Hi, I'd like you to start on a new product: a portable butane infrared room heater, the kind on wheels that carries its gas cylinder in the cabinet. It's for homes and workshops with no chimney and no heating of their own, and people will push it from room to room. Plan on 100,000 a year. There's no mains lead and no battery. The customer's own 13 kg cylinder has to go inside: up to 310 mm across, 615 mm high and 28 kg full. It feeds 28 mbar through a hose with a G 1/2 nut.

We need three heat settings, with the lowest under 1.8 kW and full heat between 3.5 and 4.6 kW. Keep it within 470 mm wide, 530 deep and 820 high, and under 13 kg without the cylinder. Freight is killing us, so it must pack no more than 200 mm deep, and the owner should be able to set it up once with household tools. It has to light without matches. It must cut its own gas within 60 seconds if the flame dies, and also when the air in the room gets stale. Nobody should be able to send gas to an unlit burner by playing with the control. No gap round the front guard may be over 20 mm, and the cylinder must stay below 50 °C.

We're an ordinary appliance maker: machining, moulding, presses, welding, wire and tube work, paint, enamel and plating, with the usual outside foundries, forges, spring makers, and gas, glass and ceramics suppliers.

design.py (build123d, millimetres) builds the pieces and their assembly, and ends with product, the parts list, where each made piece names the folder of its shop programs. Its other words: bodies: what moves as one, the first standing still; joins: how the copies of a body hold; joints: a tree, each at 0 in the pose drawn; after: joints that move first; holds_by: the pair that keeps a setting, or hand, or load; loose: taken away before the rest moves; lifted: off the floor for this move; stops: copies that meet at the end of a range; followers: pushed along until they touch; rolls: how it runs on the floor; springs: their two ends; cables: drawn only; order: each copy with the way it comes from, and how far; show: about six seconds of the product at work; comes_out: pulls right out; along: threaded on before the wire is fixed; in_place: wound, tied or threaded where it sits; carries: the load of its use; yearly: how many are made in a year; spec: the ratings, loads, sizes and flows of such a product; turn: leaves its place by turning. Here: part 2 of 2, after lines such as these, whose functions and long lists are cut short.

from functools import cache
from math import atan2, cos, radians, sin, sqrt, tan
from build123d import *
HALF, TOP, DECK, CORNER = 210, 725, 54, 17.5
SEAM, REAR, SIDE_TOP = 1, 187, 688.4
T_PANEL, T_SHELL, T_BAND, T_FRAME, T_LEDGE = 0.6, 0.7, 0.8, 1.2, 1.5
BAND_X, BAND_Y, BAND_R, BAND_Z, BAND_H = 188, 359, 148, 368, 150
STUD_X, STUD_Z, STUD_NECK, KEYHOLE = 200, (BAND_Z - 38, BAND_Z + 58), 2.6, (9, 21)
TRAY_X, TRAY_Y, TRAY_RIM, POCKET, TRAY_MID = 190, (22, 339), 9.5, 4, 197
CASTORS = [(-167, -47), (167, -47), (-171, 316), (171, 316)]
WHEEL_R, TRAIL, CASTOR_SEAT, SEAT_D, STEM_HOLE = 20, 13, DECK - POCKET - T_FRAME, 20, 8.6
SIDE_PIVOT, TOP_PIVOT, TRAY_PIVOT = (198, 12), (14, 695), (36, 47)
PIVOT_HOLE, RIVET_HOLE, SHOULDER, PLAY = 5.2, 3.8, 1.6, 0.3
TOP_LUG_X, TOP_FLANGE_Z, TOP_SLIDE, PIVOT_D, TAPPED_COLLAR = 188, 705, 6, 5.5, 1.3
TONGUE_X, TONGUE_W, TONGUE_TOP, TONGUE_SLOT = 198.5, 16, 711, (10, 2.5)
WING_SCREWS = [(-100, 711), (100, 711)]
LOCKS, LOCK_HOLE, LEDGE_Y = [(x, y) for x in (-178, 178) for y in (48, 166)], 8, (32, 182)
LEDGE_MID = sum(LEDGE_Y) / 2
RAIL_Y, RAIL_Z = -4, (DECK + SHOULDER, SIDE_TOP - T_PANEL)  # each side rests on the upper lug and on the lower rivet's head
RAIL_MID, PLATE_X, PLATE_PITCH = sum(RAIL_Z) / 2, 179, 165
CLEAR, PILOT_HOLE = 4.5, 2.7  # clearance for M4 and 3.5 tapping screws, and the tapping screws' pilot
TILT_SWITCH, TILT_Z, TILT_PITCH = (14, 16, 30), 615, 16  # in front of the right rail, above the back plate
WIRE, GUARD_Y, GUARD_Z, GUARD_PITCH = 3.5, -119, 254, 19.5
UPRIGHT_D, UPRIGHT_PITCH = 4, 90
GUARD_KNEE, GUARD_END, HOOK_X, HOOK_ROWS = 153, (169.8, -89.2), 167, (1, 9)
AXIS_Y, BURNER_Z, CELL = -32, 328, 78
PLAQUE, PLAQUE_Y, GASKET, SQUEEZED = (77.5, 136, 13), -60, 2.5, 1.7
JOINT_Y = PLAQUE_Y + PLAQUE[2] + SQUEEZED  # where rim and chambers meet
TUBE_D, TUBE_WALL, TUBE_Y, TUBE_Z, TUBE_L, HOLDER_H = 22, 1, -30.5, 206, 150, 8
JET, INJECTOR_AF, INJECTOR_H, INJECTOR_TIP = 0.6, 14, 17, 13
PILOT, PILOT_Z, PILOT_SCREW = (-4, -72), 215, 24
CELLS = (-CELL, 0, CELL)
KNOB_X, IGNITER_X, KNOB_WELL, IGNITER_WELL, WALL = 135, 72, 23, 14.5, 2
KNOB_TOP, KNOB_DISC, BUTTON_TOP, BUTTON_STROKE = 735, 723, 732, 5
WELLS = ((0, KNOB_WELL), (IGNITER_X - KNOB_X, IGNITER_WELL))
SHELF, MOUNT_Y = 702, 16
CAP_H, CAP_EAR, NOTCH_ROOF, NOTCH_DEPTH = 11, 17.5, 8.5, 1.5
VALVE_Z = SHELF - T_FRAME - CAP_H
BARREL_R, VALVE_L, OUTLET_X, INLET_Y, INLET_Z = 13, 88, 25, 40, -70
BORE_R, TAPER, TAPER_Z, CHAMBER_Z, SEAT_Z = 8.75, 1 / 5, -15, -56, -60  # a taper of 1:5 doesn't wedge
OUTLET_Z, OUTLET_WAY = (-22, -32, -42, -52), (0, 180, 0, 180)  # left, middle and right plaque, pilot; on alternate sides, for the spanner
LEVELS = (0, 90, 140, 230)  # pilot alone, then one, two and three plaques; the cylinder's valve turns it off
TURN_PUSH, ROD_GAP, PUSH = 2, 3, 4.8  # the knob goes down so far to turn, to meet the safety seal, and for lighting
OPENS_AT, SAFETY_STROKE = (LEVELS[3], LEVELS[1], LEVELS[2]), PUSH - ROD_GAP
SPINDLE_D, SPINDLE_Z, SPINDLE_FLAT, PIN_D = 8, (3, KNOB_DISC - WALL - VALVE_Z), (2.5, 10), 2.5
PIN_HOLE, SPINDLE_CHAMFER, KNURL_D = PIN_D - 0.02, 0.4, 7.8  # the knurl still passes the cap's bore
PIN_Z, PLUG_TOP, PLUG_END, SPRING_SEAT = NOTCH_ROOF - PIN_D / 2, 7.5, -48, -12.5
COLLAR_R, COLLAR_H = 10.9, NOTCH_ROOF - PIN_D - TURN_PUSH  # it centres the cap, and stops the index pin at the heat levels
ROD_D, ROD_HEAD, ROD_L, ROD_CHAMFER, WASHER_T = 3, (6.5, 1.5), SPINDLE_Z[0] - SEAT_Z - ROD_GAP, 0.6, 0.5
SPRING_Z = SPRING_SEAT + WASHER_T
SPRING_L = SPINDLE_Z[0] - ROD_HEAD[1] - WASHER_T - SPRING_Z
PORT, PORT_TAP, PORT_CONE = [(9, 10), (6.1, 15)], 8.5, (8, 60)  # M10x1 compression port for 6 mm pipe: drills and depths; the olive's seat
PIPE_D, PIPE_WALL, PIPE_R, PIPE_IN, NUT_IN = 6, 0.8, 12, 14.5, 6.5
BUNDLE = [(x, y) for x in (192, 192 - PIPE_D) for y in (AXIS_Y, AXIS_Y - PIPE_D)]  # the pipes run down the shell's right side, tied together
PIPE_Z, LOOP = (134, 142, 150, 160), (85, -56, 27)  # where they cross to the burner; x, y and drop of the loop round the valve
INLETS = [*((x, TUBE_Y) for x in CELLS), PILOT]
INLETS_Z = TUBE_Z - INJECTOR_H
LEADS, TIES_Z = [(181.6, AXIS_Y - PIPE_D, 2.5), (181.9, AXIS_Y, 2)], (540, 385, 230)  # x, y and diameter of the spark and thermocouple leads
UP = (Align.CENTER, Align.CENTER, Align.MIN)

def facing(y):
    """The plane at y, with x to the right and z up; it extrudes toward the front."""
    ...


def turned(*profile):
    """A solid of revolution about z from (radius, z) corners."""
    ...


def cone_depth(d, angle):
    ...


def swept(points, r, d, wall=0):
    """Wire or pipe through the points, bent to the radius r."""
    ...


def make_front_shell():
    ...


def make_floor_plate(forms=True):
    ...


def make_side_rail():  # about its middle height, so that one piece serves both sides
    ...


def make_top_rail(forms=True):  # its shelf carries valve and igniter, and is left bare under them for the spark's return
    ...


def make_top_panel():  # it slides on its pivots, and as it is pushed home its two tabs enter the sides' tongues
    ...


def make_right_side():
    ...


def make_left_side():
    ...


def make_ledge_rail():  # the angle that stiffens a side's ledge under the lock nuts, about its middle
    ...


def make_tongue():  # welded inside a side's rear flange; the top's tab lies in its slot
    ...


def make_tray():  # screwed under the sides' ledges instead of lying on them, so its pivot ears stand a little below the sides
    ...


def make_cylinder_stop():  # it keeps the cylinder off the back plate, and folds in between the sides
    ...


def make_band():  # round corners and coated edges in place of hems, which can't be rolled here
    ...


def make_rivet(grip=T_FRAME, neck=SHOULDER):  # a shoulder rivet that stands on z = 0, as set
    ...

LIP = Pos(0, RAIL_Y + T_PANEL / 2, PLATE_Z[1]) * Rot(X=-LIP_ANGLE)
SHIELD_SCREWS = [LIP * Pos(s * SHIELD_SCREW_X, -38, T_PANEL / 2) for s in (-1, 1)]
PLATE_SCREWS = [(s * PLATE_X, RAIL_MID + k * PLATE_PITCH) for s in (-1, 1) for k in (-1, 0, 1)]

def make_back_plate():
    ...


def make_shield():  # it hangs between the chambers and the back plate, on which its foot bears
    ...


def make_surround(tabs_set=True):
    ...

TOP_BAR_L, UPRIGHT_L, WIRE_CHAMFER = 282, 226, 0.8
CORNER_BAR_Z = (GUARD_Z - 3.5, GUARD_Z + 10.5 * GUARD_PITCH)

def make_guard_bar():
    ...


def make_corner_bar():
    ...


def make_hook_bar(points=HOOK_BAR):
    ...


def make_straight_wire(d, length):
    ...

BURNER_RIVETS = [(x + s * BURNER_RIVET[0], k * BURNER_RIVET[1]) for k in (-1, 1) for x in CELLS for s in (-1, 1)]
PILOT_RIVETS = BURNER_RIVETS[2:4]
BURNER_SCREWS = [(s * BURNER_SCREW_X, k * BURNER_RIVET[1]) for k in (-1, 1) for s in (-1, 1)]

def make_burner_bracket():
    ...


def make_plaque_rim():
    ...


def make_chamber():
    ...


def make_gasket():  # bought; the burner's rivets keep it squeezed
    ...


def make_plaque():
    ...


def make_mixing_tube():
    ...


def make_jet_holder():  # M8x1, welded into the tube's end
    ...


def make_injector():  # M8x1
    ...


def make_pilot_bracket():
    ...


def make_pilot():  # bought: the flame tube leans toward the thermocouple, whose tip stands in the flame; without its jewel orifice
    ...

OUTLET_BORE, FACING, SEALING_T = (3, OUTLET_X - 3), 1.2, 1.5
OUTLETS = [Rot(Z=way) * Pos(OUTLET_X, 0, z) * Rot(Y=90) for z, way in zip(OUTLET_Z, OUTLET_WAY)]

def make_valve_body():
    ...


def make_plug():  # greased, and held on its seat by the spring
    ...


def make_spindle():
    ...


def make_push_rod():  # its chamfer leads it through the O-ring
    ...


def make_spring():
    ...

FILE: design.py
def make_valve_cap():
    with BuildPart() as cap:
        with BuildSketch():
            RectangleRounded(2 * CAP_EAR + 11, 11, 3)
        extrude(amount=3, taper=2)
        with BuildSketch():
            Circle(13.2)
            SlotCenterToCenter(2 * MOUNT_Y, 7.5, rotation=90)
        extrude(amount=CAP_H, taper=1.5)
        with BuildSketch():  # over the body's collar
            Circle(COLLAR_R + 0.3)
        extrude(amount=COLLAR_H + 0.2, taper=2, mode=Mode.SUBTRACT)
        with BuildSketch(Plane.XY.offset(COLLAR_H + 0.2)):  # the index pin's track, whose ends are the stops
            Circle(COLLAR_R + 0.05)
            with Locations(Rot(Z=LEVELS[-1] / 2 + 180)):
                spread = radians(180 - LEVELS[-1] / 2)
                with Locations(((PIN_D / 2 + 0.25) / sin(spread), 0)):
                    Polygon((0, 0), (30 * cos(spread), -30 * sin(spread)), (30 * cos(spread), 30 * sin(spread)), align=None, mode=Mode.SUBTRACT)
            Circle(7.3)
        extrude(amount=NOTCH_ROOF - NOTCH_DEPTH - COLLAR_H - 0.2, taper=2, mode=Mode.SUBTRACT)
        with BuildSketch(Plane.XY.offset(NOTCH_ROOF - NOTCH_DEPTH)):  # a notch for each level
            Circle(7)
            with Locations(*[Rot(Z=a) for a in LEVELS]):
                Rectangle(COLLAR_R - 0.15, PIN_D + 0.3, align=(Align.MIN, Align.CENTER))
        extrude(amount=NOTCH_DEPTH, mode=Mode.SUBTRACT)
        Cylinder(SPINDLE_D / 2 + 0.1, CAP_H, align=UP, mode=Mode.SUBTRACT)
        with GridLocations(2 * CAP_EAR, 0, 2, 1):
            Cylinder(CLEAR / 2, 6, mode=Mode.SUBTRACT)
        with GridLocations(0, 2 * MOUNT_Y, 1, 2):
            Cone(1.35, 1.6, CAP_H, align=UP, mode=Mode.SUBTRACT)
    return cap.part


def make_magnet():  # bought; its stem runs in the coil's can
    z = -VALVE_L - SEALING_T
    return turned((0, z - 10), (3, z - 10), (3, z - 6), (9, z - 6), (9, z), (7, z), (7, z + 9), (5, z + 9), (5, SEAT_Z - 6.5), (1.1, SEAT_Z - 6.5), (1.1, SEAT_Z - 16), (0, SEAT_Z - 16))


def make_safety_seal():
    return turned((0, SEAT_Z), (4.8, SEAT_Z), (4.8, SEAT_Z - 3), (1, SEAT_Z - 3), (1, SEAT_Z - 13.5), (0, SEAT_Z - 13.5))


OLIVE_NOSE = cone_depth(PORT_CONE[0] - PIPE_D, PORT_CONE[1])


def make_olive():  # bought, with a cone at each end; as swaged onto the pipe
    r, seat = PORT_CONE[0] / 2, PORT[0][1]
    return turned((PIPE_D / 2, OLIVE_NOSE - NUT_IN), (r, -NUT_IN), (r, -seat), (PIPE_D / 2, -seat - OLIVE_NOSE))


def make_pipe_nut():  # bought; as drawn up in a port
    with BuildPart() as nut:
        with BuildSketch(Plane.XY.offset(1.5)):
            RegularPolygon(5, 6, major_radius=False)
        extrude(amount=4)
        add(turned((0, 1.5), (5, 1.5), (5, -NUT_IN), (PORT_CONE[0] / 2, -NUT_IN), (PIPE_D / 2, OLIVE_NOSE - NUT_IN), (0, OLIVE_NOSE - NUT_IN)))
        Cylinder(PIPE_D / 2, 30, mode=Mode.SUBTRACT)
    return nut.part


def pipe_path(k):
    z, (u, v), (x, y), (back, front, drop) = VALVE_Z + OUTLET_Z[k], BUNDLE[k], INLETS[k], LOOP
    start = KNOB_X + (OUTLET_X - PIPE_IN) * cos(radians(OUTLET_WAY[k]))
    over = [(back, AXIS_Y, z), (back, front, z - drop), (u, front, z - drop), (u, v, z - drop - 48)] if OUTLET_WAY[k] else [(u, v, z)]
    return [(start, AXIS_Y, z), *over, (u, v, PIPE_Z[k]), (x, y, PIPE_Z[k]), (x, y, INLETS_Z + PIPE_IN)]


def make_pipe(k):
    return swept(pipe_path(k), PIPE_R, PIPE_D, PIPE_WALL)


def make_cable_tie():  # bought; round the four pipes and both leads, without its head
    with BuildPart() as tie:
        with BuildSketch(mode=Mode.PRIVATE) as bundle:
            for x, y, d in [*((*at, PIPE_D) for at in BUNDLE), *LEADS]:
                with Locations((x, y)):
                    Circle(d / 2)
            make_hull()
        with BuildSketch():
            offset(bundle.sketch, 0.3)
            add(bundle.sketch, mode=Mode.SUBTRACT)
        extrude(amount=2.3, both=True)
    return tie.part


# Controls
def make_control_housing():  # about the knob's axis, on the shell's top
    deep = TOP - SHELF
    with BuildPart() as housing:
        with BuildSketch():
            for x, r in WELLS:
                with Locations((x, 0)):
                    Circle(r + 4.5)
            make_hull()
        extrude(amount=WALL)
        fillet(housing.faces().sort_by(Axis.Z)[-1].edges(), 1)
        for x, r in WELLS:
            with Locations((x, 0)):
                add(turned((0, 0), (r + WALL, 0), (r + WALL - 0.5, -deep), (0, -deep)))
                add(turned((0, WALL), (r, WALL), (r - 0.5, WALL - deep), (0, WALL - deep)), mode=Mode.SUBTRACT)
        for at, d in (((0, 0), 10), ((WELLS[1][0], 0), 14.4), ((0, MOUNT_Y), CLEAR), ((0, -MOUNT_Y), CLEAR)):
            with Locations(Pos(*at, -deep)):
                Cylinder(d / 2, 2 * WALL, mode=Mode.SUBTRACT)
    return housing.part


KNOB_SKIRT = 11
KNOB_BORE, CRUSH_BITE, CRUSH_L = SPINDLE_D + 0.2, 0.03, 5  # the bore clears the knurl's crests; only two ribs bite


def make_knob():  # the top of its disc is z = 0
    high = KNOB_TOP - KNOB_DISC
    with BuildPart() as knob:
        add(turned((0, 0), (21.3, 0), (21.6, -KNOB_SKIRT), (19.9, -KNOB_SKIRT), (19.6, -WALL), (6.2, -WALL), (6, -KNOB_SKIRT), (0, -KNOB_SKIRT)))
        with BuildSketch():
            RectangleRounded(8.4, 41.6, 1.5)
        extrude(amount=high, taper=1.5)
        fillet(knob.faces().sort_by(Axis.Z)[-1].edges(), 0.8)
        with BuildSketch(Plane.XY.offset(-WALL)):  # the grip is cored from below
            RectangleRounded(4.4, 37.4, 1)
            Circle(6.2, mode=Mode.SUBTRACT)
            Rectangle(4.4, 6)
        extrude(amount=high, taper=1.5, mode=Mode.SUBTRACT)
        with BuildSketch(Plane.XY.offset(-WALL)):  # for the flatted spindle
            Circle(KNOB_BORE / 2)
            with Locations((SPINDLE_FLAT[0] - 0.05, 0)):
                Rectangle(5, 10, align=(Align.MIN, Align.CENTER), mode=Mode.SUBTRACT)
        extrude(amount=-KNOB_SKIRT, taper=-0.5, mode=Mode.SUBTRACT)
        with BuildSketch(Plane.XY.offset(-WALL)), PolarLocations(KNURL_D / 2 - CRUSH_BITE, 2, 135, 180):  # crush ribs press flat on flat
            Polygon((0, 0), (0.5, -0.5), (0.5, 0.5), align=None)
        extrude(amount=-CRUSH_L)
    return knob.part


def make_igniter():  # bought; its collar stands on z = 0
    return turned((0, -58), (2, -58), (2, -50), (5.5, -46), (5.5, -14), (7, -14), (7, 0), (10, 0), (10, 3), (7.5, 3), (7.5, 16), (5.8, 16), (5.8, 3), (0, 3))


def make_button():
    top = BUTTON_TOP - SHELF - WALL
    return turned((0, 3 + BUTTON_STROKE), (5.7, 3 + BUTTON_STROKE), (5.7, top - 0.7), (5, top), (0, top))


def make_tilt_switch():  # bought; its back lies on y = 0
    with BuildPart() as switch:
        Box(*TILT_SWITCH, align=(Align.CENTER, Align.MAX, Align.CENTER))
        with BuildSketch(facing(0)), GridLocations(0, TILT_PITCH, 1, 2):
            Circle(PILOT_HOLE / 2)
        extrude(amount=10, mode=Mode.SUBTRACT)
    return switch.part


# Bought twin-wheel castor, about its stem on the floor
def make_castor_stem():
    z = CASTOR_SEAT
    with BuildPart() as stem:
        add(turned((0, 22), (3.9, 22), (3.9, z), (4, z), (4, z + 12), (0, z + 12)))
        with BuildSketch(Plane.XY.offset(z)):
            RegularPolygon(6.5, 6, major_radius=False)
        extrude(amount=-5)
    return stem.part


def make_castor_hood():
    with BuildPart() as hood:
        with BuildSketch(Plane.YZ), Locations((-TRAIL, WHEEL_R)):
            Circle(WHEEL_R + 3)
            Circle(WHEEL_R + 1, mode=Mode.SUBTRACT)
            with Locations((0, -4)):
                Rectangle(60, 30, align=(Align.CENTER, Align.MAX), mode=Mode.SUBTRACT)
        extrude(amount=17, both=True)
        with BuildSketch(Plane.YZ), Locations((-TRAIL, WHEEL_R)):
            Circle(WHEEL_R + 1.5)
            with Locations((0, -4)):
                Rectangle(60, 30, align=(Align.CENTER, Align.MAX), mode=Mode.SUBTRACT)
            Circle(WHEEL_R - 1.5)
            Circle(3.1, mode=Mode.SUBTRACT)
        extrude(amount=6, both=True)
        with Locations((0, 0, 18)):
            Cylinder(6, CASTOR_SEAT - 5 - 18, align=UP)
        with Locations((0, 0, 22)):
            Cylinder(4, 30, align=UP, mode=Mode.SUBTRACT)
    return hood.part


def make_castor_wheels():
    half = [(3, 6.5), (WHEEL_R, 6.5), (WHEEL_R, 20), (WHEEL_R - 1.5, 21.5), (0, 21.5)]
    return turned(*[(r, -z) for r, z in reversed(half)], *half)


# Fasteners
def make_pan_screw(d, length, head, high, point=0):
    with BuildPart() as screw:
        add(turned((0, high), (0.33 * head, high), (head / 2, high / 2), (head / 2, 0), (d / 2, 0), (d / 2, (point or 0.5) - length), (0.35 if point else d / 2 - 0.5, -length), (0, -length)))
        with BuildSketch(Plane.XY.offset(high)):
            Rectangle(0.5 * head, d / 5)
            Rectangle(d / 5, 0.5 * head)
        extrude(amount=-0.6 * high, mode=Mode.SUBTRACT)
    return screw.part


def make_nut(d, af, high):  # weld nuts go without their spigot and pips
    with BuildPart() as nut:
        with BuildSketch():
            RegularPolygon(af / 2, 6, major_radius=False)
            Circle(d / 2, mode=Mode.SUBTRACT)
        extrude(amount=high)
    return nut.part


def make_washer(bore, d, t):
    return turned((bore / 2, 0), (d / 2, 0), (d / 2, t), (bore / 2, t))


def make_pivot_screw():  # DIN 923 M4; its shoulder stands on z = 0
    with BuildPart() as screw:
        add(turned((0, SHOULDER + 2.4), (4.25, SHOULDER + 2.4), (4.25, SHOULDER), (PIVOT_D / 2, SHOULDER), (PIVOT_D / 2, 0), (2, 0), (2, -6), (0, -6)))
        with Locations((0, 0, SHOULDER + 2.4)):
            Box(10, 1, 2.4, mode=Mode.SUBTRACT)
    return screw.part


def make_round_rivet(grip):
    head = [(1.5, 0), (2.6, 0), (2, 1.1), (1, 1.7), (0, 1.8)]
    return turned(*reversed(head), *[(r, -grip - z) for r, z in head])


def make_wing_screw():
    with BuildPart() as screw:
        add(turned((0, 6), (4, 6), (5, 0), (2.5, 0), (2.5, -8), (0, -8)))
        with BuildSketch(Plane.XZ):
            Polygon((-4, 1), (4, 1), (11, 7), (10, 11), (5, 11), (2, 5), (-2, 5), (-5, 11), (-10, 11), (-11, 7), align=None)
        extrude(amount=1, both=True)
    return screw.part


if __name__ == "__main__":
    valve = Pos(KNOB_X, AXIS_Y, VALVE_Z)
    burner = Pos(0, JOINT_Y, BURNER_Z)
    forward, backward, downward = Rot(X=90), Rot(X=-90), Rot(X=180)
    rail, tongue, rivet, stud = make_side_rail(), make_tongue(), make_rivet(), make_rivet(T_PANEL, STUD_NECK)
    ledge, tie, pivot_screw, washer = make_ledge_rail(), make_cable_tie(), make_pivot_screw(), make_washer(3.2, 7, WASHER_T)
    burner_rivet, pilot_rivet = make_round_rivet(2 * T_PANEL), make_round_rivet(2 * T_PANEL + T_FRAME)
    bar, hook, corner, upright = make_guard_bar(), make_hook_bar(), make_corner_bar(), make_straight_wire(UPRIGHT_D, UPRIGHT_L)
    bracket, chamber, gasket, plaque = make_burner_bracket(), make_chamber(), make_gasket(), make_plaque()
    tube, holder, injector, pipe_nut, olive = make_mixing_tube(), make_jet_holder(), make_injector(), make_pipe_nut(), make_olive()
    stem, hood, wheels = make_castor_stem(), make_castor_hood(), make_castor_wheels()
    screw, long_screw = make_pan_screw(3.5, 9.5, 6.6, 2.9, 2.8), make_pan_screw(3.5, 13, 6.6, 2.9, 2.8)
    screw_m4, lock_screw, wing_screw = make_pan_screw(4, 10, 8, 3.1), make_pan_screw(6, 8, 12, 4.6), make_wing_screw()
    nut_m4, nut_m5, nut_m6, nut_m8 = make_nut(4, 7, 3.2), make_nut(5, 10, 4), make_nut(6, 11, 5), make_nut(8, 13, 6.8) + Pos(Z=6.8) * make_washer(8, 12, 2.4)
    ports = [valve * at * Rot(Z=30) for at in OUTLETS] + [Pos(*at, INLETS_Z) * downward for at in INLETS]
    assembly = Compound(children=[
        Location() * make_front_shell(),  # Front shell-1
        Location() * make_floor_plate(),  # Floor plate-1
        *[Pos(Z=RAIL_MID) * Rot(Y=a) * rail for a in (180, 0)],  # Side rail
        Location() * make_top_rail(),  # Top rail-1
        *[Pos(x, SEAM - T_FRAME, z) * forward * nut_m5 for x, z in WING_SCREWS],  # Weld nut M5
        Location() * make_left_side(),  # Left side-1
        Location() * make_right_side(),  # Right side-1
        *[Pos(s * TONGUE_X, REAR - T_PANEL - T_LEDGE / 2, TOP_FLANGE_Z) * forward * tongue for s in (-1, 1)],  # Tongue
        *[Pos(Y=LEDGE_MID) * Rot(Z=a) * ledge for a in (180, 0)],  # Ledge rail
        *[Pos(*at, DECK + T_PANEL + T_LEDGE) * nut_m6 for at in LOCKS],  # Weld nut M6

        *[Pos(s * STUD_X, REAR, z) * backward * stud for s in (-1, 1) for z in STUD_Z],  # Band stud
        Location() * make_top_panel(),  # Top panel-1
        Location() * make_tray(),  # Tray-1
        Location() * make_cylinder_stop(),  # Cylinder stop-1
        *[Pos(s * SIDE_PIVOT[0], SIDE_PIVOT[1], z) * way * rivet for s in (-1, 1) for z, way in zip(RAIL_Z, (downward, Rot()))],  # Pivot rivet
        *[Pos(s * (TOP_LUG_X + PLAY), *TOP_PIVOT) * Rot(Y=-90 * s) * pivot_screw for s in (-1, 1)],  # Pivot screw
        *[Pos(s * TRAY_X, *TRAY_PIVOT) * Rot(Y=90 * s) * rivet for s in (-1, 1)],  # Pivot rivet
        *[Pos(x, SEAM + T_PANEL, z) * backward * wing_screw for x, z in WING_SCREWS],  # Wing screw
        *[Pos(*at, DECK - T_FRAME) * downward * lock_screw for at in LOCKS],  # Lock screw
        Location() * make_band(),  # Band-1
        Location() * make_back_plate(),  # Back plate-1
        Location() * make_shield(),  # Shield-1
        Location() * make_surround(),  # Surround-1
        *[Pos(Z=GUARD_Z + k * GUARD_PITCH) * bar for k in range(11) if k not in HOOK_ROWS],  # Guard bar
        *[Pos(Z=GUARD_Z + k * GUARD_PITCH) * hook for k in HOOK_ROWS],  # Hook bar
        Pos(0, GUARD_Y, GUARD_Z + 11 * GUARD_PITCH) * Rot(Y=90) * make_straight_wire(WIRE, TOP_BAR_L),  # Top bar-1

        *[Pos((k - 1.5) * UPRIGHT_PITCH, GUARD_Y + (WIRE + UPRIGHT_D) / 2 - 0.04, GUARD_Z + 5.5 * GUARD_PITCH - 3) * upright for k in range(4)],  # Upright
        *[Pos(Z=z) * corner for z in CORNER_BAR_Z],  # Corner bar
        *[Pos(Z=BURNER_Z) * Rot(Y=a) * bracket for a in (180, 0)],  # Burner bracket
        burner * forward * make_plaque_rim(),  # Plaque rim-1
        *[Pos(0, y - SQUEEZED / 2, BURNER_Z) * forward * gasket for y in (PLAQUE_Y, JOINT_Y)],  # Gasket
        *[Pos(x, PLAQUE_Y, BURNER_Z) * backward * plaque for x in CELLS],  # Plaque
        *[Pos(X=x) * burner * backward * chamber for x in CELLS],  # Chamber
        *[Pos(x, TUBE_Y, TUBE_Z) * tube for x in CELLS],  # Mixing tube
        *[Pos(x, TUBE_Y, TUBE_Z) * holder for x in CELLS],  # Jet holder
        *[Pos(x, TUBE_Y, TUBE_Z) * injector for x in CELLS],  # Injector
        Location() * make_pilot_bracket(),  # Pilot bracket-1
        Pos(*PILOT, PILOT_Z) * make_pilot(),  # Pilot-1
        *[burner * Pos(x, -T_PANEL, z) * forward * burner_rivet for x, z in BURNER_RIVETS if (x, z) not in PILOT_RIVETS],  # Burner rivet
        *[burner * Pos(x, -T_PANEL, z) * forward * pilot_rivet for x, z in PILOT_RIVETS],  # Pilot rivet
        *[burner * Pos(x, 0, z) * backward * screw for x, z in BURNER_SCREWS],  # Burner screw
        *[Pos(PILOT[0] + s * PILOT_SCREW, PILOT[1], PILOT_Z - 1.5) * downward * screw for s in (-1, 1)],  # Pilot screw
        *[at * screw_m4 for at in SHIELD_SCREWS],  # Shield screw
        *[at * Pos(Z=-2 * T_PANEL) * downward * nut_m4 for at in SHIELD_SCREWS],  # Shield nut
        *[Pos(x, RAIL_Y + T_PANEL, z) * backward * screw for x, z in PLATE_SCREWS],  # Plate screw
        valve * make_valve_body(),  # Valve body-1
        valve * make_plug(),  # Plug-1
        valve * Pos(Z=SPRING_SEAT - 1) * Torus(2.25, 0.75),  # O-ring-1
        *[valve * Pos(Z=z) * washer for z in (SPRING_SEAT, SPRING_Z + SPRING_L)],  # Washer
        valve * Pos(Z=SPRING_Z) * make_spring(),  # Spring-1
        valve * Pos(Z=SPINDLE_Z[0]) * make_push_rod(),  # Push rod-1
        valve * make_spindle(),  # Spindle-1
        valve * Pos(-5.5, 0, PIN_Z) * Rot(Y=90) * Cylinder(PIN_D / 2, 16, align=UP),  # Index pin-1
        valve * make_valve_cap(),  # Valve cap-1
        *[valve * Pos(s * CAP_EAR, 0, 3) * screw_m4 for s in (-1, 1)],  # Cap screw
        valve * make_magnet(),  # Magnet unit-1
        valve * make_safety_seal(),  # Safety seal-1
        valve * Pos(Z=-VALVE_L) * downward * make_washer(14.2, 18, SEALING_T),  # Magnet sealing washer-1
        Location() * make_pipe(0),  # Left pipe-1
        Location() * make_pipe(1),  # Middle pipe-1
        Location() * make_pipe(2),  # Right pipe-1
        Location() * make_pipe(3),  # Pilot pipe-1
        *[at * pipe_nut for at in ports],  # Pipe nut
        *[at * olive for at in ports],  # Olive
        *[Pos(Z=z) * tie for z in TIES_Z],  # Cable tie
        Pos(KNOB_X, AXIS_Y, TOP) * make_control_housing(),  # Control housing-1
        *[Pos(KNOB_X, AXIS_Y + s * MOUNT_Y, SHELF + WALL) * long_screw for s in (-1, 1)],  # Valve screw
        Pos(KNOB_X, AXIS_Y, KNOB_DISC) * make_knob(),  # Knob-1
        Pos(IGNITER_X, AXIS_Y, SHELF + WALL) * make_igniter(),  # Igniter-1
        Pos(IGNITER_X, AXIS_Y, SHELF + WALL) * make_button(),  # Button-1
        Pos(IGNITER_X, AXIS_Y, SHELF - T_FRAME) * downward * make_nut(14, 21, 7),  # Igniter nut-1
        Pos(PLATE_X, RAIL_Y - T_FRAME, TILT_Z) * make_tilt_switch(),  # Tilt switch-1
        *[Pos(PLATE_X, RAIL_Y, TILT_Z + s * TILT_PITCH / 2) * backward * screw for s in (-1, 1)],  # Tilt screw
        *[Pos(*at) * stem for at in CASTORS],  # Castor stem
        *[Pos(*at) * hood for at in CASTORS],  # Castor hood
        *[Pos(x, y - TRAIL, WHEEL_R) * Rot(Y=90) * wheels for x, y in CASTORS],  # Castor wheels
        *[Pos(*at, DECK - POCKET) * nut_m8 for at in CASTORS],  # Castor nut
    ])


def copies(name, *numbers):
    return [f"{name}-{n}" for n in numbers]


def made(name, material, finish):
    return {name: {"folder": name.lower().replace(" ", "_"), "material": material, "finish": finish}}


def thread(male, d, pitch, start, end):
    return {"male": male, "d": d, "pitch": pitch, "from": list(start), "to": list(end)}


def bought(name, what, finish, material, grams, *threads):
    return {name: {"bought": what, "finish": finish, "material": material, "grams": grams, "threads": list(threads)}}


def put(names, way, travel):
    return {"put": [names] if isinstance(names, str) else names, "from": list(way), "travel": travel}


X, Y, Z, LEFT, FORE, DOWN = (1, 0, 0), (0, 1, 0), (0, 0, 1), (-1, 0, 0), (0, -1, 0), (0, 0, -1)
STEEL, ZINCED, PAINT = "steel DC01", "galvanised steel DX51D", "white paint"
VALVE, CASTOR = (KNOB_X, AXIS_Y), "twin-wheel castor 40 mm, 25 kg, stem M8x12"
MAGNET, IGNITER = "thermoelectric magnet unit M14x1 with return spring and NBR seal", "push-button piezo igniter 15 kV, M14x1, with return spring and earth strip"
PIPES = ["Left pipe", "Middle pipe", "Right pipe", "Pilot pipe"]
BARS = [*copies("Guard bar", *range(1, 10)), *copies("Hook bar", 1, 2), "Top bar-1"]
CORNER_BARS = copies("Corner bar", 1, 2)
SIDES = {"left side": (-1, "Left side-1"), "right side": (1, "Right side-1")}
WINGS_OUT, LOCKS_OUT = {f"wing screw {n}": 3600 for n in (1, 2)}, {f"lock screw {n}": 3600 for n in (1, 2, 3, 4)}
UNLOCKED, FOLDED = {**WINGS_OUT, **LOCKS_OUT, "top.slide": TOP_SLIDE}, {side: 90 for side in SIDES}
TURNING, HELD, OFF_LIP = NOTCH_DEPTH + 0.3, {"push": 0, "safety": SAFETY_STROKE}, LIP.z_axis.direction


def lead(k, finish, start, via, low, end):
    """A lead from under the controls, round the back plate's lip, down the pipes through the ties, and up to the pilot."""
    x, y, d = LEADS[k]
    tied = [([x, y, z], DOWN) for z in (TIES_Z[0] + 8, TIES_Z[-1] - 8)]
    run = [([u, PILOT[1] - 14, low], LEFT) for u in (100, PILOT[0] + end + 12)]
    points = [(start, DOWN), *via, *tied, *run, ([PILOT[0] + end, PILOT[1], PILOT_Z - 10], Z)]
    return {"d": d, "finish": finish, "through": [["frame", at, way] for at, way in points]}


def flow(out, opened, shut):
    return {"of": "butane", "bar": 0.028, "in": [KNOB_X, AXIS_Y + INLET_Y - 1, VALVE_Z + INLET_Z], "out": out, "open": opened, "shut": shut, "bore": JET}


product = {
    "name": "Folding butane infrared cabinet heater, 4.1 kW",
    "yearly": 100000,
    "pieces": {
        **{k: v for n in ("Front shell", "Floor plate", "Side rail", "Top rail", "Left side", "Right side", "Ledge rail", "Tongue", "Top panel", "Cylinder stop", "Band") for k, v in made(n, STEEL, PAINT).items()},
        **made("Tray", "steel HC260LA", PAINT),  # DC01 could yield under the cylinder
        **{k: v for n in ("Back plate", "Shield", "Pilot bracket") for k, v in made(n, ZINCED, "zinc steel").items()},
        **{k: v for n in ("Surround", "Burner bracket", "Plaque rim") for k, v in made(n, "stainless steel 430", "stainless steel").items()},
        **{k: v for n in ("Guard bar", "Hook bar", "Top bar", "Upright", "Corner bar") for k, v in made(n, "mild steel S235", "chrome").items()},
        **{k: v for n in PIPES for k, v in made(n, "copper", "copper").items()},
        **{k: v for n in ("Injector", "Plug", "Spindle") for k, v in made(n, "brass C360", "brass").items()},
        **{k: v for n in ("Pivot rivet", "Band stud") for k, v in made(n, "cold-heading steel C10C", "zinc steel").items()},
        **{k: v for n in ("Control housing", "Knob") for k, v in made(n, "PA6-GF30 V0", "dark grey plastic").items()},
        **made("Chamber", STEEL, "dark grey paint"),  # vitreous enamel
        **made("Mixing tube", "mild steel S235", "dark grey paint"),  # vitreous enamel
        **made("Jet holder", "mild steel S235", "dark grey paint"),  # vitreous enamel
        **made("Valve body", "aluminium 6061-T6", "aluminium"),
        **made("Valve cap", "zinc", "zinc"),
        **made("Push rod", "stainless steel 304", "stainless steel"),
        **made("Spring", "stainless steel 304", "stainless steel"),
        **bought("Plaque", "cordierite burner plaque 77.5 x 136 x 13", "#e9dcc3 plastic", "ceramic", 130),  # its finish is bare ceramic
        **bought("Gasket", "ceramic fibre gasket for a three-plaque burner, 2.5 mm, 1260 C", "white", "ceramic fibre felt", 3),
        **bought("Pilot", "oxygen depletion pilot 0.19 kW with thermocouple and spark electrode", "brass", "brass", 55,
                 thread(False, 10, 1, (0, 0, INLETS_Z - PILOT_Z), (0, 0, INLETS_Z - PILOT_Z + PORT_TAP))),
        **bought("Magnet unit", MAGNET, "brass", "brass", 25, thread(True, 14, 1, (0, 0, -VALVE_L), (0, 0, 9 - SEALING_T - VALVE_L))),
        **bought("Safety seal", MAGNET, "black rubber", "steel", 2),
        **bought("Igniter", IGNITER, "dark grey plastic", "PA6-GF30", 20, thread(True, 14, 1, (0, 0, 0), (0, 0, -14))),
        **bought("Button", IGNITER, "#c0281e plastic", "PA6-GF30", 3),
        **bought("Igniter nut", "panel nut M14x1, 21 across flats", "zinc steel", "steel", 12, thread(False, 14, 1, (0, 0, 0), (0, 0, 7))),
        **bought("Tilt switch", "in-line tilt switch for thermocouple leads, opens at 45 degrees", "dark grey plastic", "PA6-GF30", 15),
        **bought("Pipe nut", "compression nut M10x1 for 6 mm pipe", "brass", "brass", 5, thread(True, 10, 1, (0, 0, 1.5), (0, 0, -NUT_IN))),
        **bought("Olive", "double-cone olive, the sealing ring for 6 mm pipe", "brass", "brass", 0.5),
        **bought("Magnet sealing washer", "sealing washer DIN 7603 A 14x18", "aluminium", "aluminium", 0.4),
        **bought("Castor stem", CASTOR, "zinc steel", "steel", 15, thread(True, 8, 1.25, (0, 0, CASTOR_SEAT), (0, 0, CASTOR_SEAT + 12))),
        **bought("Castor hood", CASTOR, "dark grey plastic", "PA6", 16),
        **bought("Castor wheels", CASTOR, "dark grey plastic", "PA6", 22),
        **bought("Index pin", "hardened dowel pin ISO 8734 2.5 m6 x 16", "steel", "bearing steel 100Cr6", 0.6),
        **bought("Cable tie", "stainless cable tie 4.6 mm", "stainless steel", "stainless steel 304", 0.3),
        **bought("Wing screw", "wing screw M5x8, light pattern", "zinc steel", "steel", 5, thread(True, 5, 0.8, (0, 0, 0), (0, 0, -8))),
        **bought("Pivot screw", "shoulder screw DIN 923 M4x1.6, with thread lock", "zinc steel", "steel", 2, thread(True, 4, 0.7, (0, 0, 0), (0, 0, -6))),
        **bought("Weld nut M5", "weld nut DIN 929 M5", "steel", "steel", 2, thread(False, 5, 0.8, (0, 0, 0), (0, 0, 4))),
        **bought("Weld nut M6", "weld nut DIN 929 M6", "steel", "steel", 3, thread(False, 6, 1, (0, 0, 0), (0, 0, 5))),
        **{n: {"bought": "TAPPING 3.5x9.5"} for n in ("Burner screw", "Pilot screw", "Plate screw", "Tilt screw")},
        "Burner rivet": {"bought": "RIVET 3x1.2"},
        "Pilot rivet": {"bought": "RIVET 3x2.4"},
        "Valve screw": {"bought": "TAPPING 3.5x13"},
        **{n: {"bought": "ISO7045 M4x10"} for n in ("Cap screw", "Shield screw")},
        "Shield nut": {"bought": "ISO4032 M4"},
        "Lock screw": {"bought": "ISO7045 M6x8"},
        "Castor nut": {"bought": "ISO7040 M8"},
        "Washer": {"bought": "ISO7089 M3"},
        "O-ring": {"bought": "ORING 3x1.5", "material": "rubber NBR"},
    },
    "bodies": {
        "frame": ["Front shell-1"],
        "plug": ["Plug-1", "O-ring-1", "Washer-1", "Spring-1"],
        "knob": ["Spindle-1", "Index pin-1", "Push rod-1", "Washer-2", "Knob-1"],
        "safety seal": ["Safety seal-1"],
        "button": ["Button-1"],
        "left side": ["Left side-1", "Ledge rail-1", "Tongue-1", *copies("Weld nut M6", 1, 2), *copies("Band stud", 1, 2)],
        "right side": ["Right side-1", "Ledge rail-2", "Tongue-2", *copies("Weld nut M6", 3, 4), *copies("Band stud", 3, 4)],
        "top": ["Top panel-1"],
        "tray": ["Tray-1", "Cylinder stop-1", *copies("Pivot rivet", 5, 6), *copies("Castor stem", 3, 4), *copies("Castor nut", 3, 4)],
        "band": ["Band-1"],
        **{f"wing screw {n}": [f"Wing screw-{n}"] for n in (1, 2)},
        **{f"lock screw {n}": [f"Lock screw-{n}"] for n in (1, 2, 3, 4)},
        **{f"castor {n}": [f"Castor hood-{n}"] for n in (1, 2, 3, 4)},
        **{f"wheels {n}": [f"Castor wheels-{n}"] for n in (1, 2, 3, 4)},
    },
    "joins": [
        *[[c, "Front shell-1", "weld"] for c in ("Floor plate-1", "Side rail-1", "Side rail-2", "Top rail-1")],  # spot welds
        *[[c, "Top rail-1", "weld"] for c in copies("Weld nut M5", 1, 2)],  # projection welds
        *[[c, side, "weld"] for n, side in ((1, "Left side-1"), (2, "Right side-1")) for c in (f"Tongue-{n}", f"Ledge rail-{n}")],  # spot welds
        *[[f"Weld nut M6-{n}", f"Ledge rail-{(n + 1) // 2}", "weld"] for n in (1, 2, 3, 4)],  # projection welds
        *[[b, u, "weld"] for b in BARS + CORNER_BARS for u in copies("Upright", 1, 2, 3, 4)],  # resistance welds at the crossings
        *[[c, "Surround-1", "weld"] for c in copies("Burner bracket", 1, 2)],  # spot welds
        ["Cylinder stop-1", "Tray-1", "weld"],  # spot welds
        *[[f"Mixing tube-{n}", f"{part}-{n}", "weld"] for n in (1, 2, 3) for part in ("Chamber", "Jet holder")],  # laser welds, all round
        *[[c, "Surround-1", "stake"] for c in copies("Hook bar", 1, 2)],  # their ends are splayed, not upset
        ["Surround-1", "Front shell-1", "stake"],  # four tabs are turned over, not upset
        *[[f"Band stud-{n}", "Left side-1" if n < 3 else "Right side-1", "stake"] for n in (1, 2, 3, 4)],
        *[[f"Pivot rivet-{2 * k + n}", c, "stake"] for k, c in enumerate(("Side rail-1", "Side rail-2", "Tray-1")) for n in (1, 2)],
        *[[f"Olive-{k + n}", f"{p}-1", "crimp"] for k, p in enumerate(PIPES) for n in (1, 5)],
        *[[c, f"{p}-1", "tie"] for c in copies("Cable tie", 1, 2, 3) for p in PIPES],
        ["Index pin-1", "Spindle-1", "press"],  # the cap also keeps it from walking out
        ["Knob-1", "Spindle-1", "press"],  # pushed on by hand at a heat level, where the collar backs it; its ribs grip the knurl, and the flat carries the torque
    ],
    "joints": [
        {"name": "heat", "type": "hinge", "on": "frame", "moves": "plug", "at": [*VALVE, VALVE_Z], "axis": Z, "range": [0, LEVELS[-1]],
         "after": {"push": TURNING}, "holds_by": ["Index pin-1", "Valve cap-1"]},
        {"name": "push", "type": "slide", "on": "plug", "moves": "knob", "at": [*VALVE, VALVE_Z], "axis": DOWN, "range": [0, PUSH]},
        {"name": "safety", "type": "slide", "on": "frame", "moves": "safety seal", "at": [*VALVE, VALVE_Z + SEAT_Z], "axis": DOWN, "range": [0, SAFETY_STROKE]},
        {"name": "spark", "type": "slide", "on": "frame", "moves": "button", "at": [IGNITER_X, AXIS_Y, TOP], "axis": DOWN, "range": [0, BUTTON_STROKE]},
        *[{"name": f"wing screw {n}", "type": "screw", "on": "frame", "moves": f"wing screw {n}", "at": [x, SEAM, z], "axis": Y, "pitch": 0.8,
           "range": [0, 3600], "comes_out": True} for n, (x, z) in enumerate(WING_SCREWS, 1)],
        *[{"name": f"lock screw {n}", "type": "screw", "on": "left side" if x < 0 else "right side", "moves": f"lock screw {n}", "at": [x, y, DECK], "axis": DOWN, "pitch": 1,
           "range": [0, 3600], "comes_out": True} for n, (x, y) in enumerate(LOCKS, 1)],
        {"name": "band", "type": "slide", "on": "frame", "moves": "band", "at": [STUD_X, REAR, BAND_Z], "axis": [0, 0.21, 1], "range": [0, 40], "loose": True},  # lifted, then drawn back off the studs
        *[{"name": side, "type": "hinge", "on": "frame", "moves": side, "at": [s * SIDE_PIVOT[0], SIDE_PIVOT[1], RAIL_MID], "axis": [0, 0, s], "range": [0, 90],
           "after": UNLOCKED, "holds_by": [f"Lock screw-{s + 3}", "Tray-1"], "lifted": True} for side, (s, _) in SIDES.items()],
        {"name": "top", "type": "turn-slide", "on": "frame", "moves": "top", "at": [0, *TOP_PIVOT], "axis": Y, "about": LEFT, "range": {"slide": [0, TOP_SLIDE], "turn": [0, 90]},
         "after": {**WINGS_OUT, **LOCKS_OUT, **FOLDED}, "holds_by": ["Wing screw-1", "Top panel-1"], "lifted": True},
        {"name": "tray", "type": "hinge", "on": "frame", "moves": "tray", "at": [0, *TRAY_PIVOT], "axis": X, "range": [0, 90],
         "after": {**UNLOCKED, **FOLDED}, "holds_by": ["Lock screw-2", "Tray-1"], "lifted": True},
        *[{"name": f"castor {n}", "type": "hinge", "on": "frame" if n < 3 else "tray", "moves": f"castor {n}", "at": [*at, CASTOR_SEAT], "axis": Z} for n, at in enumerate(CASTORS, 1)],
        *[{"name": f"wheels {n}", "type": "hinge", "on": f"castor {n}", "moves": f"wheels {n}", "at": [x, y - TRAIL, WHEEL_R], "axis": X} for n, (x, y) in enumerate(CASTORS, 1)],
    ],
    "stops": [
        {"joint": "push", "at": 0, "between": ["Index pin-1", "Valve cap-1"]},
        {"joint": "push", "at": PUSH, "between": ["Push rod-1", "Safety seal-1"]},  # the stroke really ends when the seal's armature meets the magnet
        *[{"joint": "heat", "at": a, "between": ["Index pin-1", "Valve cap-1"]} for a in (0, LEVELS[-1])],
    ],
    "followers": [{"joint": "safety", "between": ["Safety seal-1", "Push rod-1"], "toward": -1}],  # while the pilot burns, the magnet keeps the seal open
    "springs": [{"copy": "Spring-1", "from": ["plug", [*VALVE, VALVE_Z + SPRING_Z]], "to": ["knob", [*VALVE, VALVE_Z + SPRING_Z + SPRING_L]]}],
    "rolls": {"along": Y, "wheels": [[f"wheels {n}", f"Castor wheels-{n}"] for n in (1, 2, 3, 4)]},

    "cables": [
        lead(0, "white rubber", [IGNITER_X, AXIS_Y, SHELF + WALL - 58], [([145, -52, 600], X)], 178, 10),  # silicone spark lead; the spark returns by the pipes, the valve and the bare shelf
        lead(1, "copper", [LEADS[1][0], -13, TILT_Z - TILT_SWITCH[2] / 2], [], 170, -10),  # thermocouple lead, whose sheath is its return, from the tilt switch
        {"d": LEADS[1][2], "finish": "copper", "through": [  # and from the magnet to the tilt switch
            ["frame", [*VALVE, VALVE_Z - VALVE_L - SEALING_T - 10], DOWN], ["frame", [157, -24, 574], X], ["frame", [176, -13, TILT_Z - TILT_SWITCH[2] / 2], Z]]},
    ],
    "order": [
        put("Front shell-1", Z, 10),
        put("Floor plate-1", Z, 10) | {"path": [[0, 0, 6], [0, 120, 0]]},
        put(copies("Side rail", 1, 2), Y, 40),
        {"group": "top rail", "steps": [put("Top rail-1", Z, 10), put(copies("Weld nut M5", 1, 2), FORE, 10)]},
        put("@top rail", Y, 80),
        {"group": "guard", "steps": [put(copies("Upright", 1, 2, 3, 4), Z, 10), put(BARS, FORE, 60), put(CORNER_BARS, Y, 60)]},
        {"group": "surround", "steps": [put("Surround-1", Z, 10), put(copies("Burner bracket", 1, 2), Y, 30), put("@guard", FORE, 50)]},
        put("@surround", FORE, 80),
        *[{"group": f"cell {n}", "steps": [put(f"Chamber-{n}", Z, 10), put(f"Mixing tube-{n}", DOWN, 110), put(f"Jet holder-{n}", DOWN, 20)]} for n in (1, 2, 3)],
        {"group": "burner", "steps": [  # stacked face down in a jig, riveted shut and tested as a unit
            put("Plaque rim-1", Z, 10), put("Gasket-1", Y, 40), put(copies("Plaque", 1, 2, 3), Y, 40), put("Gasket-2", Y, 40),
            *[put(f"@cell {n}", Y, 40) for n in (1, 2, 3)], put("Pilot bracket-1", DOWN, 40),
            put([*copies("Burner rivet", *range(1, 11)), *copies("Pilot rivet", 1, 2)], FORE, 10), put(copies("Injector", 1, 2, 3), DOWN, 20)]},
        put("@burner", Y, 120), put(copies("Burner screw", 1, 2, 3, 4), Y, 60),
        {"put": ["Pilot-1"], "path": [[0, 0, -70], [0, 120, 0]]},
        put(copies("Pilot screw", 1, 2), DOWN, 20),
        {"put": ["Tilt switch-1"], "path": [[0, -3, 0], [-45, 0, 0], [0, 120, 0]]}, put(copies("Tilt screw", 1, 2), Y, 20),
        {"group": "spindle", "steps": [put("Spindle-1", Z, 10), put("Index pin-1", X, 20)]},
        {"group": "valve", "steps": [
            put("Valve body-1", Z, 10), put("Magnet sealing washer-1", DOWN, 10), put(["Magnet unit-1", "Safety seal-1"], DOWN, 40),
            *[put(c, Z, 90) for c in ("Plug-1", "O-ring-1", "Washer-1", "Spring-1", "Washer-2", "Push rod-1", "@spindle", "Valve cap-1")], put(copies("Cap screw", 1, 2), Z, 20),
            *[put(c, way, 25) for n, way in ((2, LEFT), (4, LEFT), (3, X), (1, X)) for c in (f"Olive-{n}", f"Pipe nut-{n}", f"{PIPES[n - 1]}-1")],
            put(copies("Pipe nut", 5, 6, 7, 8), Z, 25), put(copies("Olive", 5, 6, 7, 8), Z, 25)]},  # these ride loose and are drawn up once the valve is in
        {"put": ["@valve"], "path": [[0, 0, -24], [-40, 0, 0], [0, 120, 0]]},
        put("Control housing-1", Z, 40), put(copies("Valve screw", 1, 2), Z, 40), put("Knob-1", Z, 30),
        put(["Igniter-1", "Button-1"], Z, 90), put("Igniter nut-1", DOWN, 60),
        {"put": copies("Cable tie", 1, 2, 3), "in_place": "tied"},
        {"group": "shields", "steps": [put("Back plate-1", Z, 10), put("Shield-1", FORE, 40), put(copies("Shield screw", 1, 2), OFF_LIP, 20), put(copies("Shield nut", 1, 2), -OFF_LIP, 20)]},
        put("@shields", Y, 80), put(copies("Plate screw", *range(1, 7)), Y, 20),
        *[step for n, (side, (s, panel)) in enumerate(SIDES.items(), 1) for step in (
            {"group": side, "steps": [put(panel, Z, 10), put([f"Tongue-{n}", f"Ledge rail-{n}"], (-s, 0, 0), 50), put(copies("Weld nut M6", 2 * n - 1, 2 * n), Z, 10), put(copies("Band stud", 2 * n - 1, 2 * n), Y, 10)]},
            put("@" + side, Y, 40), put(f"Pivot rivet-{2 * n - 1}", DOWN, 10), put(f"Pivot rivet-{2 * n}", Z, 10))],

        {"put": ["Top panel-1"], "path": [[0, TOP_SLIDE, 0], [0, 0, 50]]}, put("Pivot screw-1", X, 10), put("Pivot screw-2", LEFT, 10),
        {"group": "tray", "steps": [put("Tray-1", Z, 10), put("Cylinder stop-1", Z, 30)]},
        # It ships folded, and the owner does what follows, except that the tray is riveted in the factory
        {"put": copies("Wing screw", 1, 2), "path": [[0, 20, 0], [0, 0, -40], [0, 200, 0]]},
        put("@tray", DOWN, 40), put("Pivot rivet-5", LEFT, 10), put("Pivot rivet-6", X, 10), put(copies("Lock screw", 1, 2, 3, 4), DOWN, 20),
        *[put([f"Castor {part}-{n}" for part in ("stem", "hood", "wheels")], DOWN, 20) for n in (1, 2, 3, 4)],
        *[{"put": copies("Castor nut", *pair), "path": [[0, 0, 14], [inward, 0, 0], [0, 250, 0]]} for pair, inward in (((1, 3), 25), ((2, 4), -25))],
        {"put": ["Band-1"], "path": [[0, 0, KEYHOLE[0]], [0, 30, 0]]},
    ],
    "show": [
        {"move": {"roll": -150}, "seconds": 1.2},
        {"move": {"push": PUSH}, "seconds": 0.6},
        {"move": {"spark": BUTTON_STROKE}, "seconds": 0.4},
        {"move": {"spark": 0}, "seconds": 0.3},
        {"light": True, "seconds": 0.5},
        {"move": {"push": TURNING}, "seconds": 0.3},
        *[{"move": {"heat": a}, "seconds": 0.7} for a in LEVELS[1:]],
        {"move": {"push": 0}, "seconds": 0.5},
    ],
    "carries": [{"on": ["Tray-1"], "newtons": 280}],
    "spec": {
        "size": [420, 480, 735],
        "grams": 11700,
        "mates": [["Valve body-1", "G1/2"]],
        "hot": {plaque: 850 for plaque in copies("Plaque", 1, 2, 3)},
        "work": [{"drive": "push", "by": "finger", "out": "safety", "travel": SAFETY_STROKE, "newtons": 3}],
        "flows": [
            flow([*PILOT, PILOT_Z - 5], HELD | {"heat": 0, "push": PUSH}, {"heat": 0, "push": 0, "safety": 0}),
            *[flow([x, TUBE_Y, TUBE_Z + HOLDER_H], HELD | {"heat": a}, HELD | {"heat": LEVELS[LEVELS.index(a) - 1]}) for x, a in zip(CELLS, OPENS_AT)],
        ],
    },
}
for name in ("Surround", "Hook bar", "Pivot rivet", "Band stud"):
    product["pieces"][name]["set"] = True
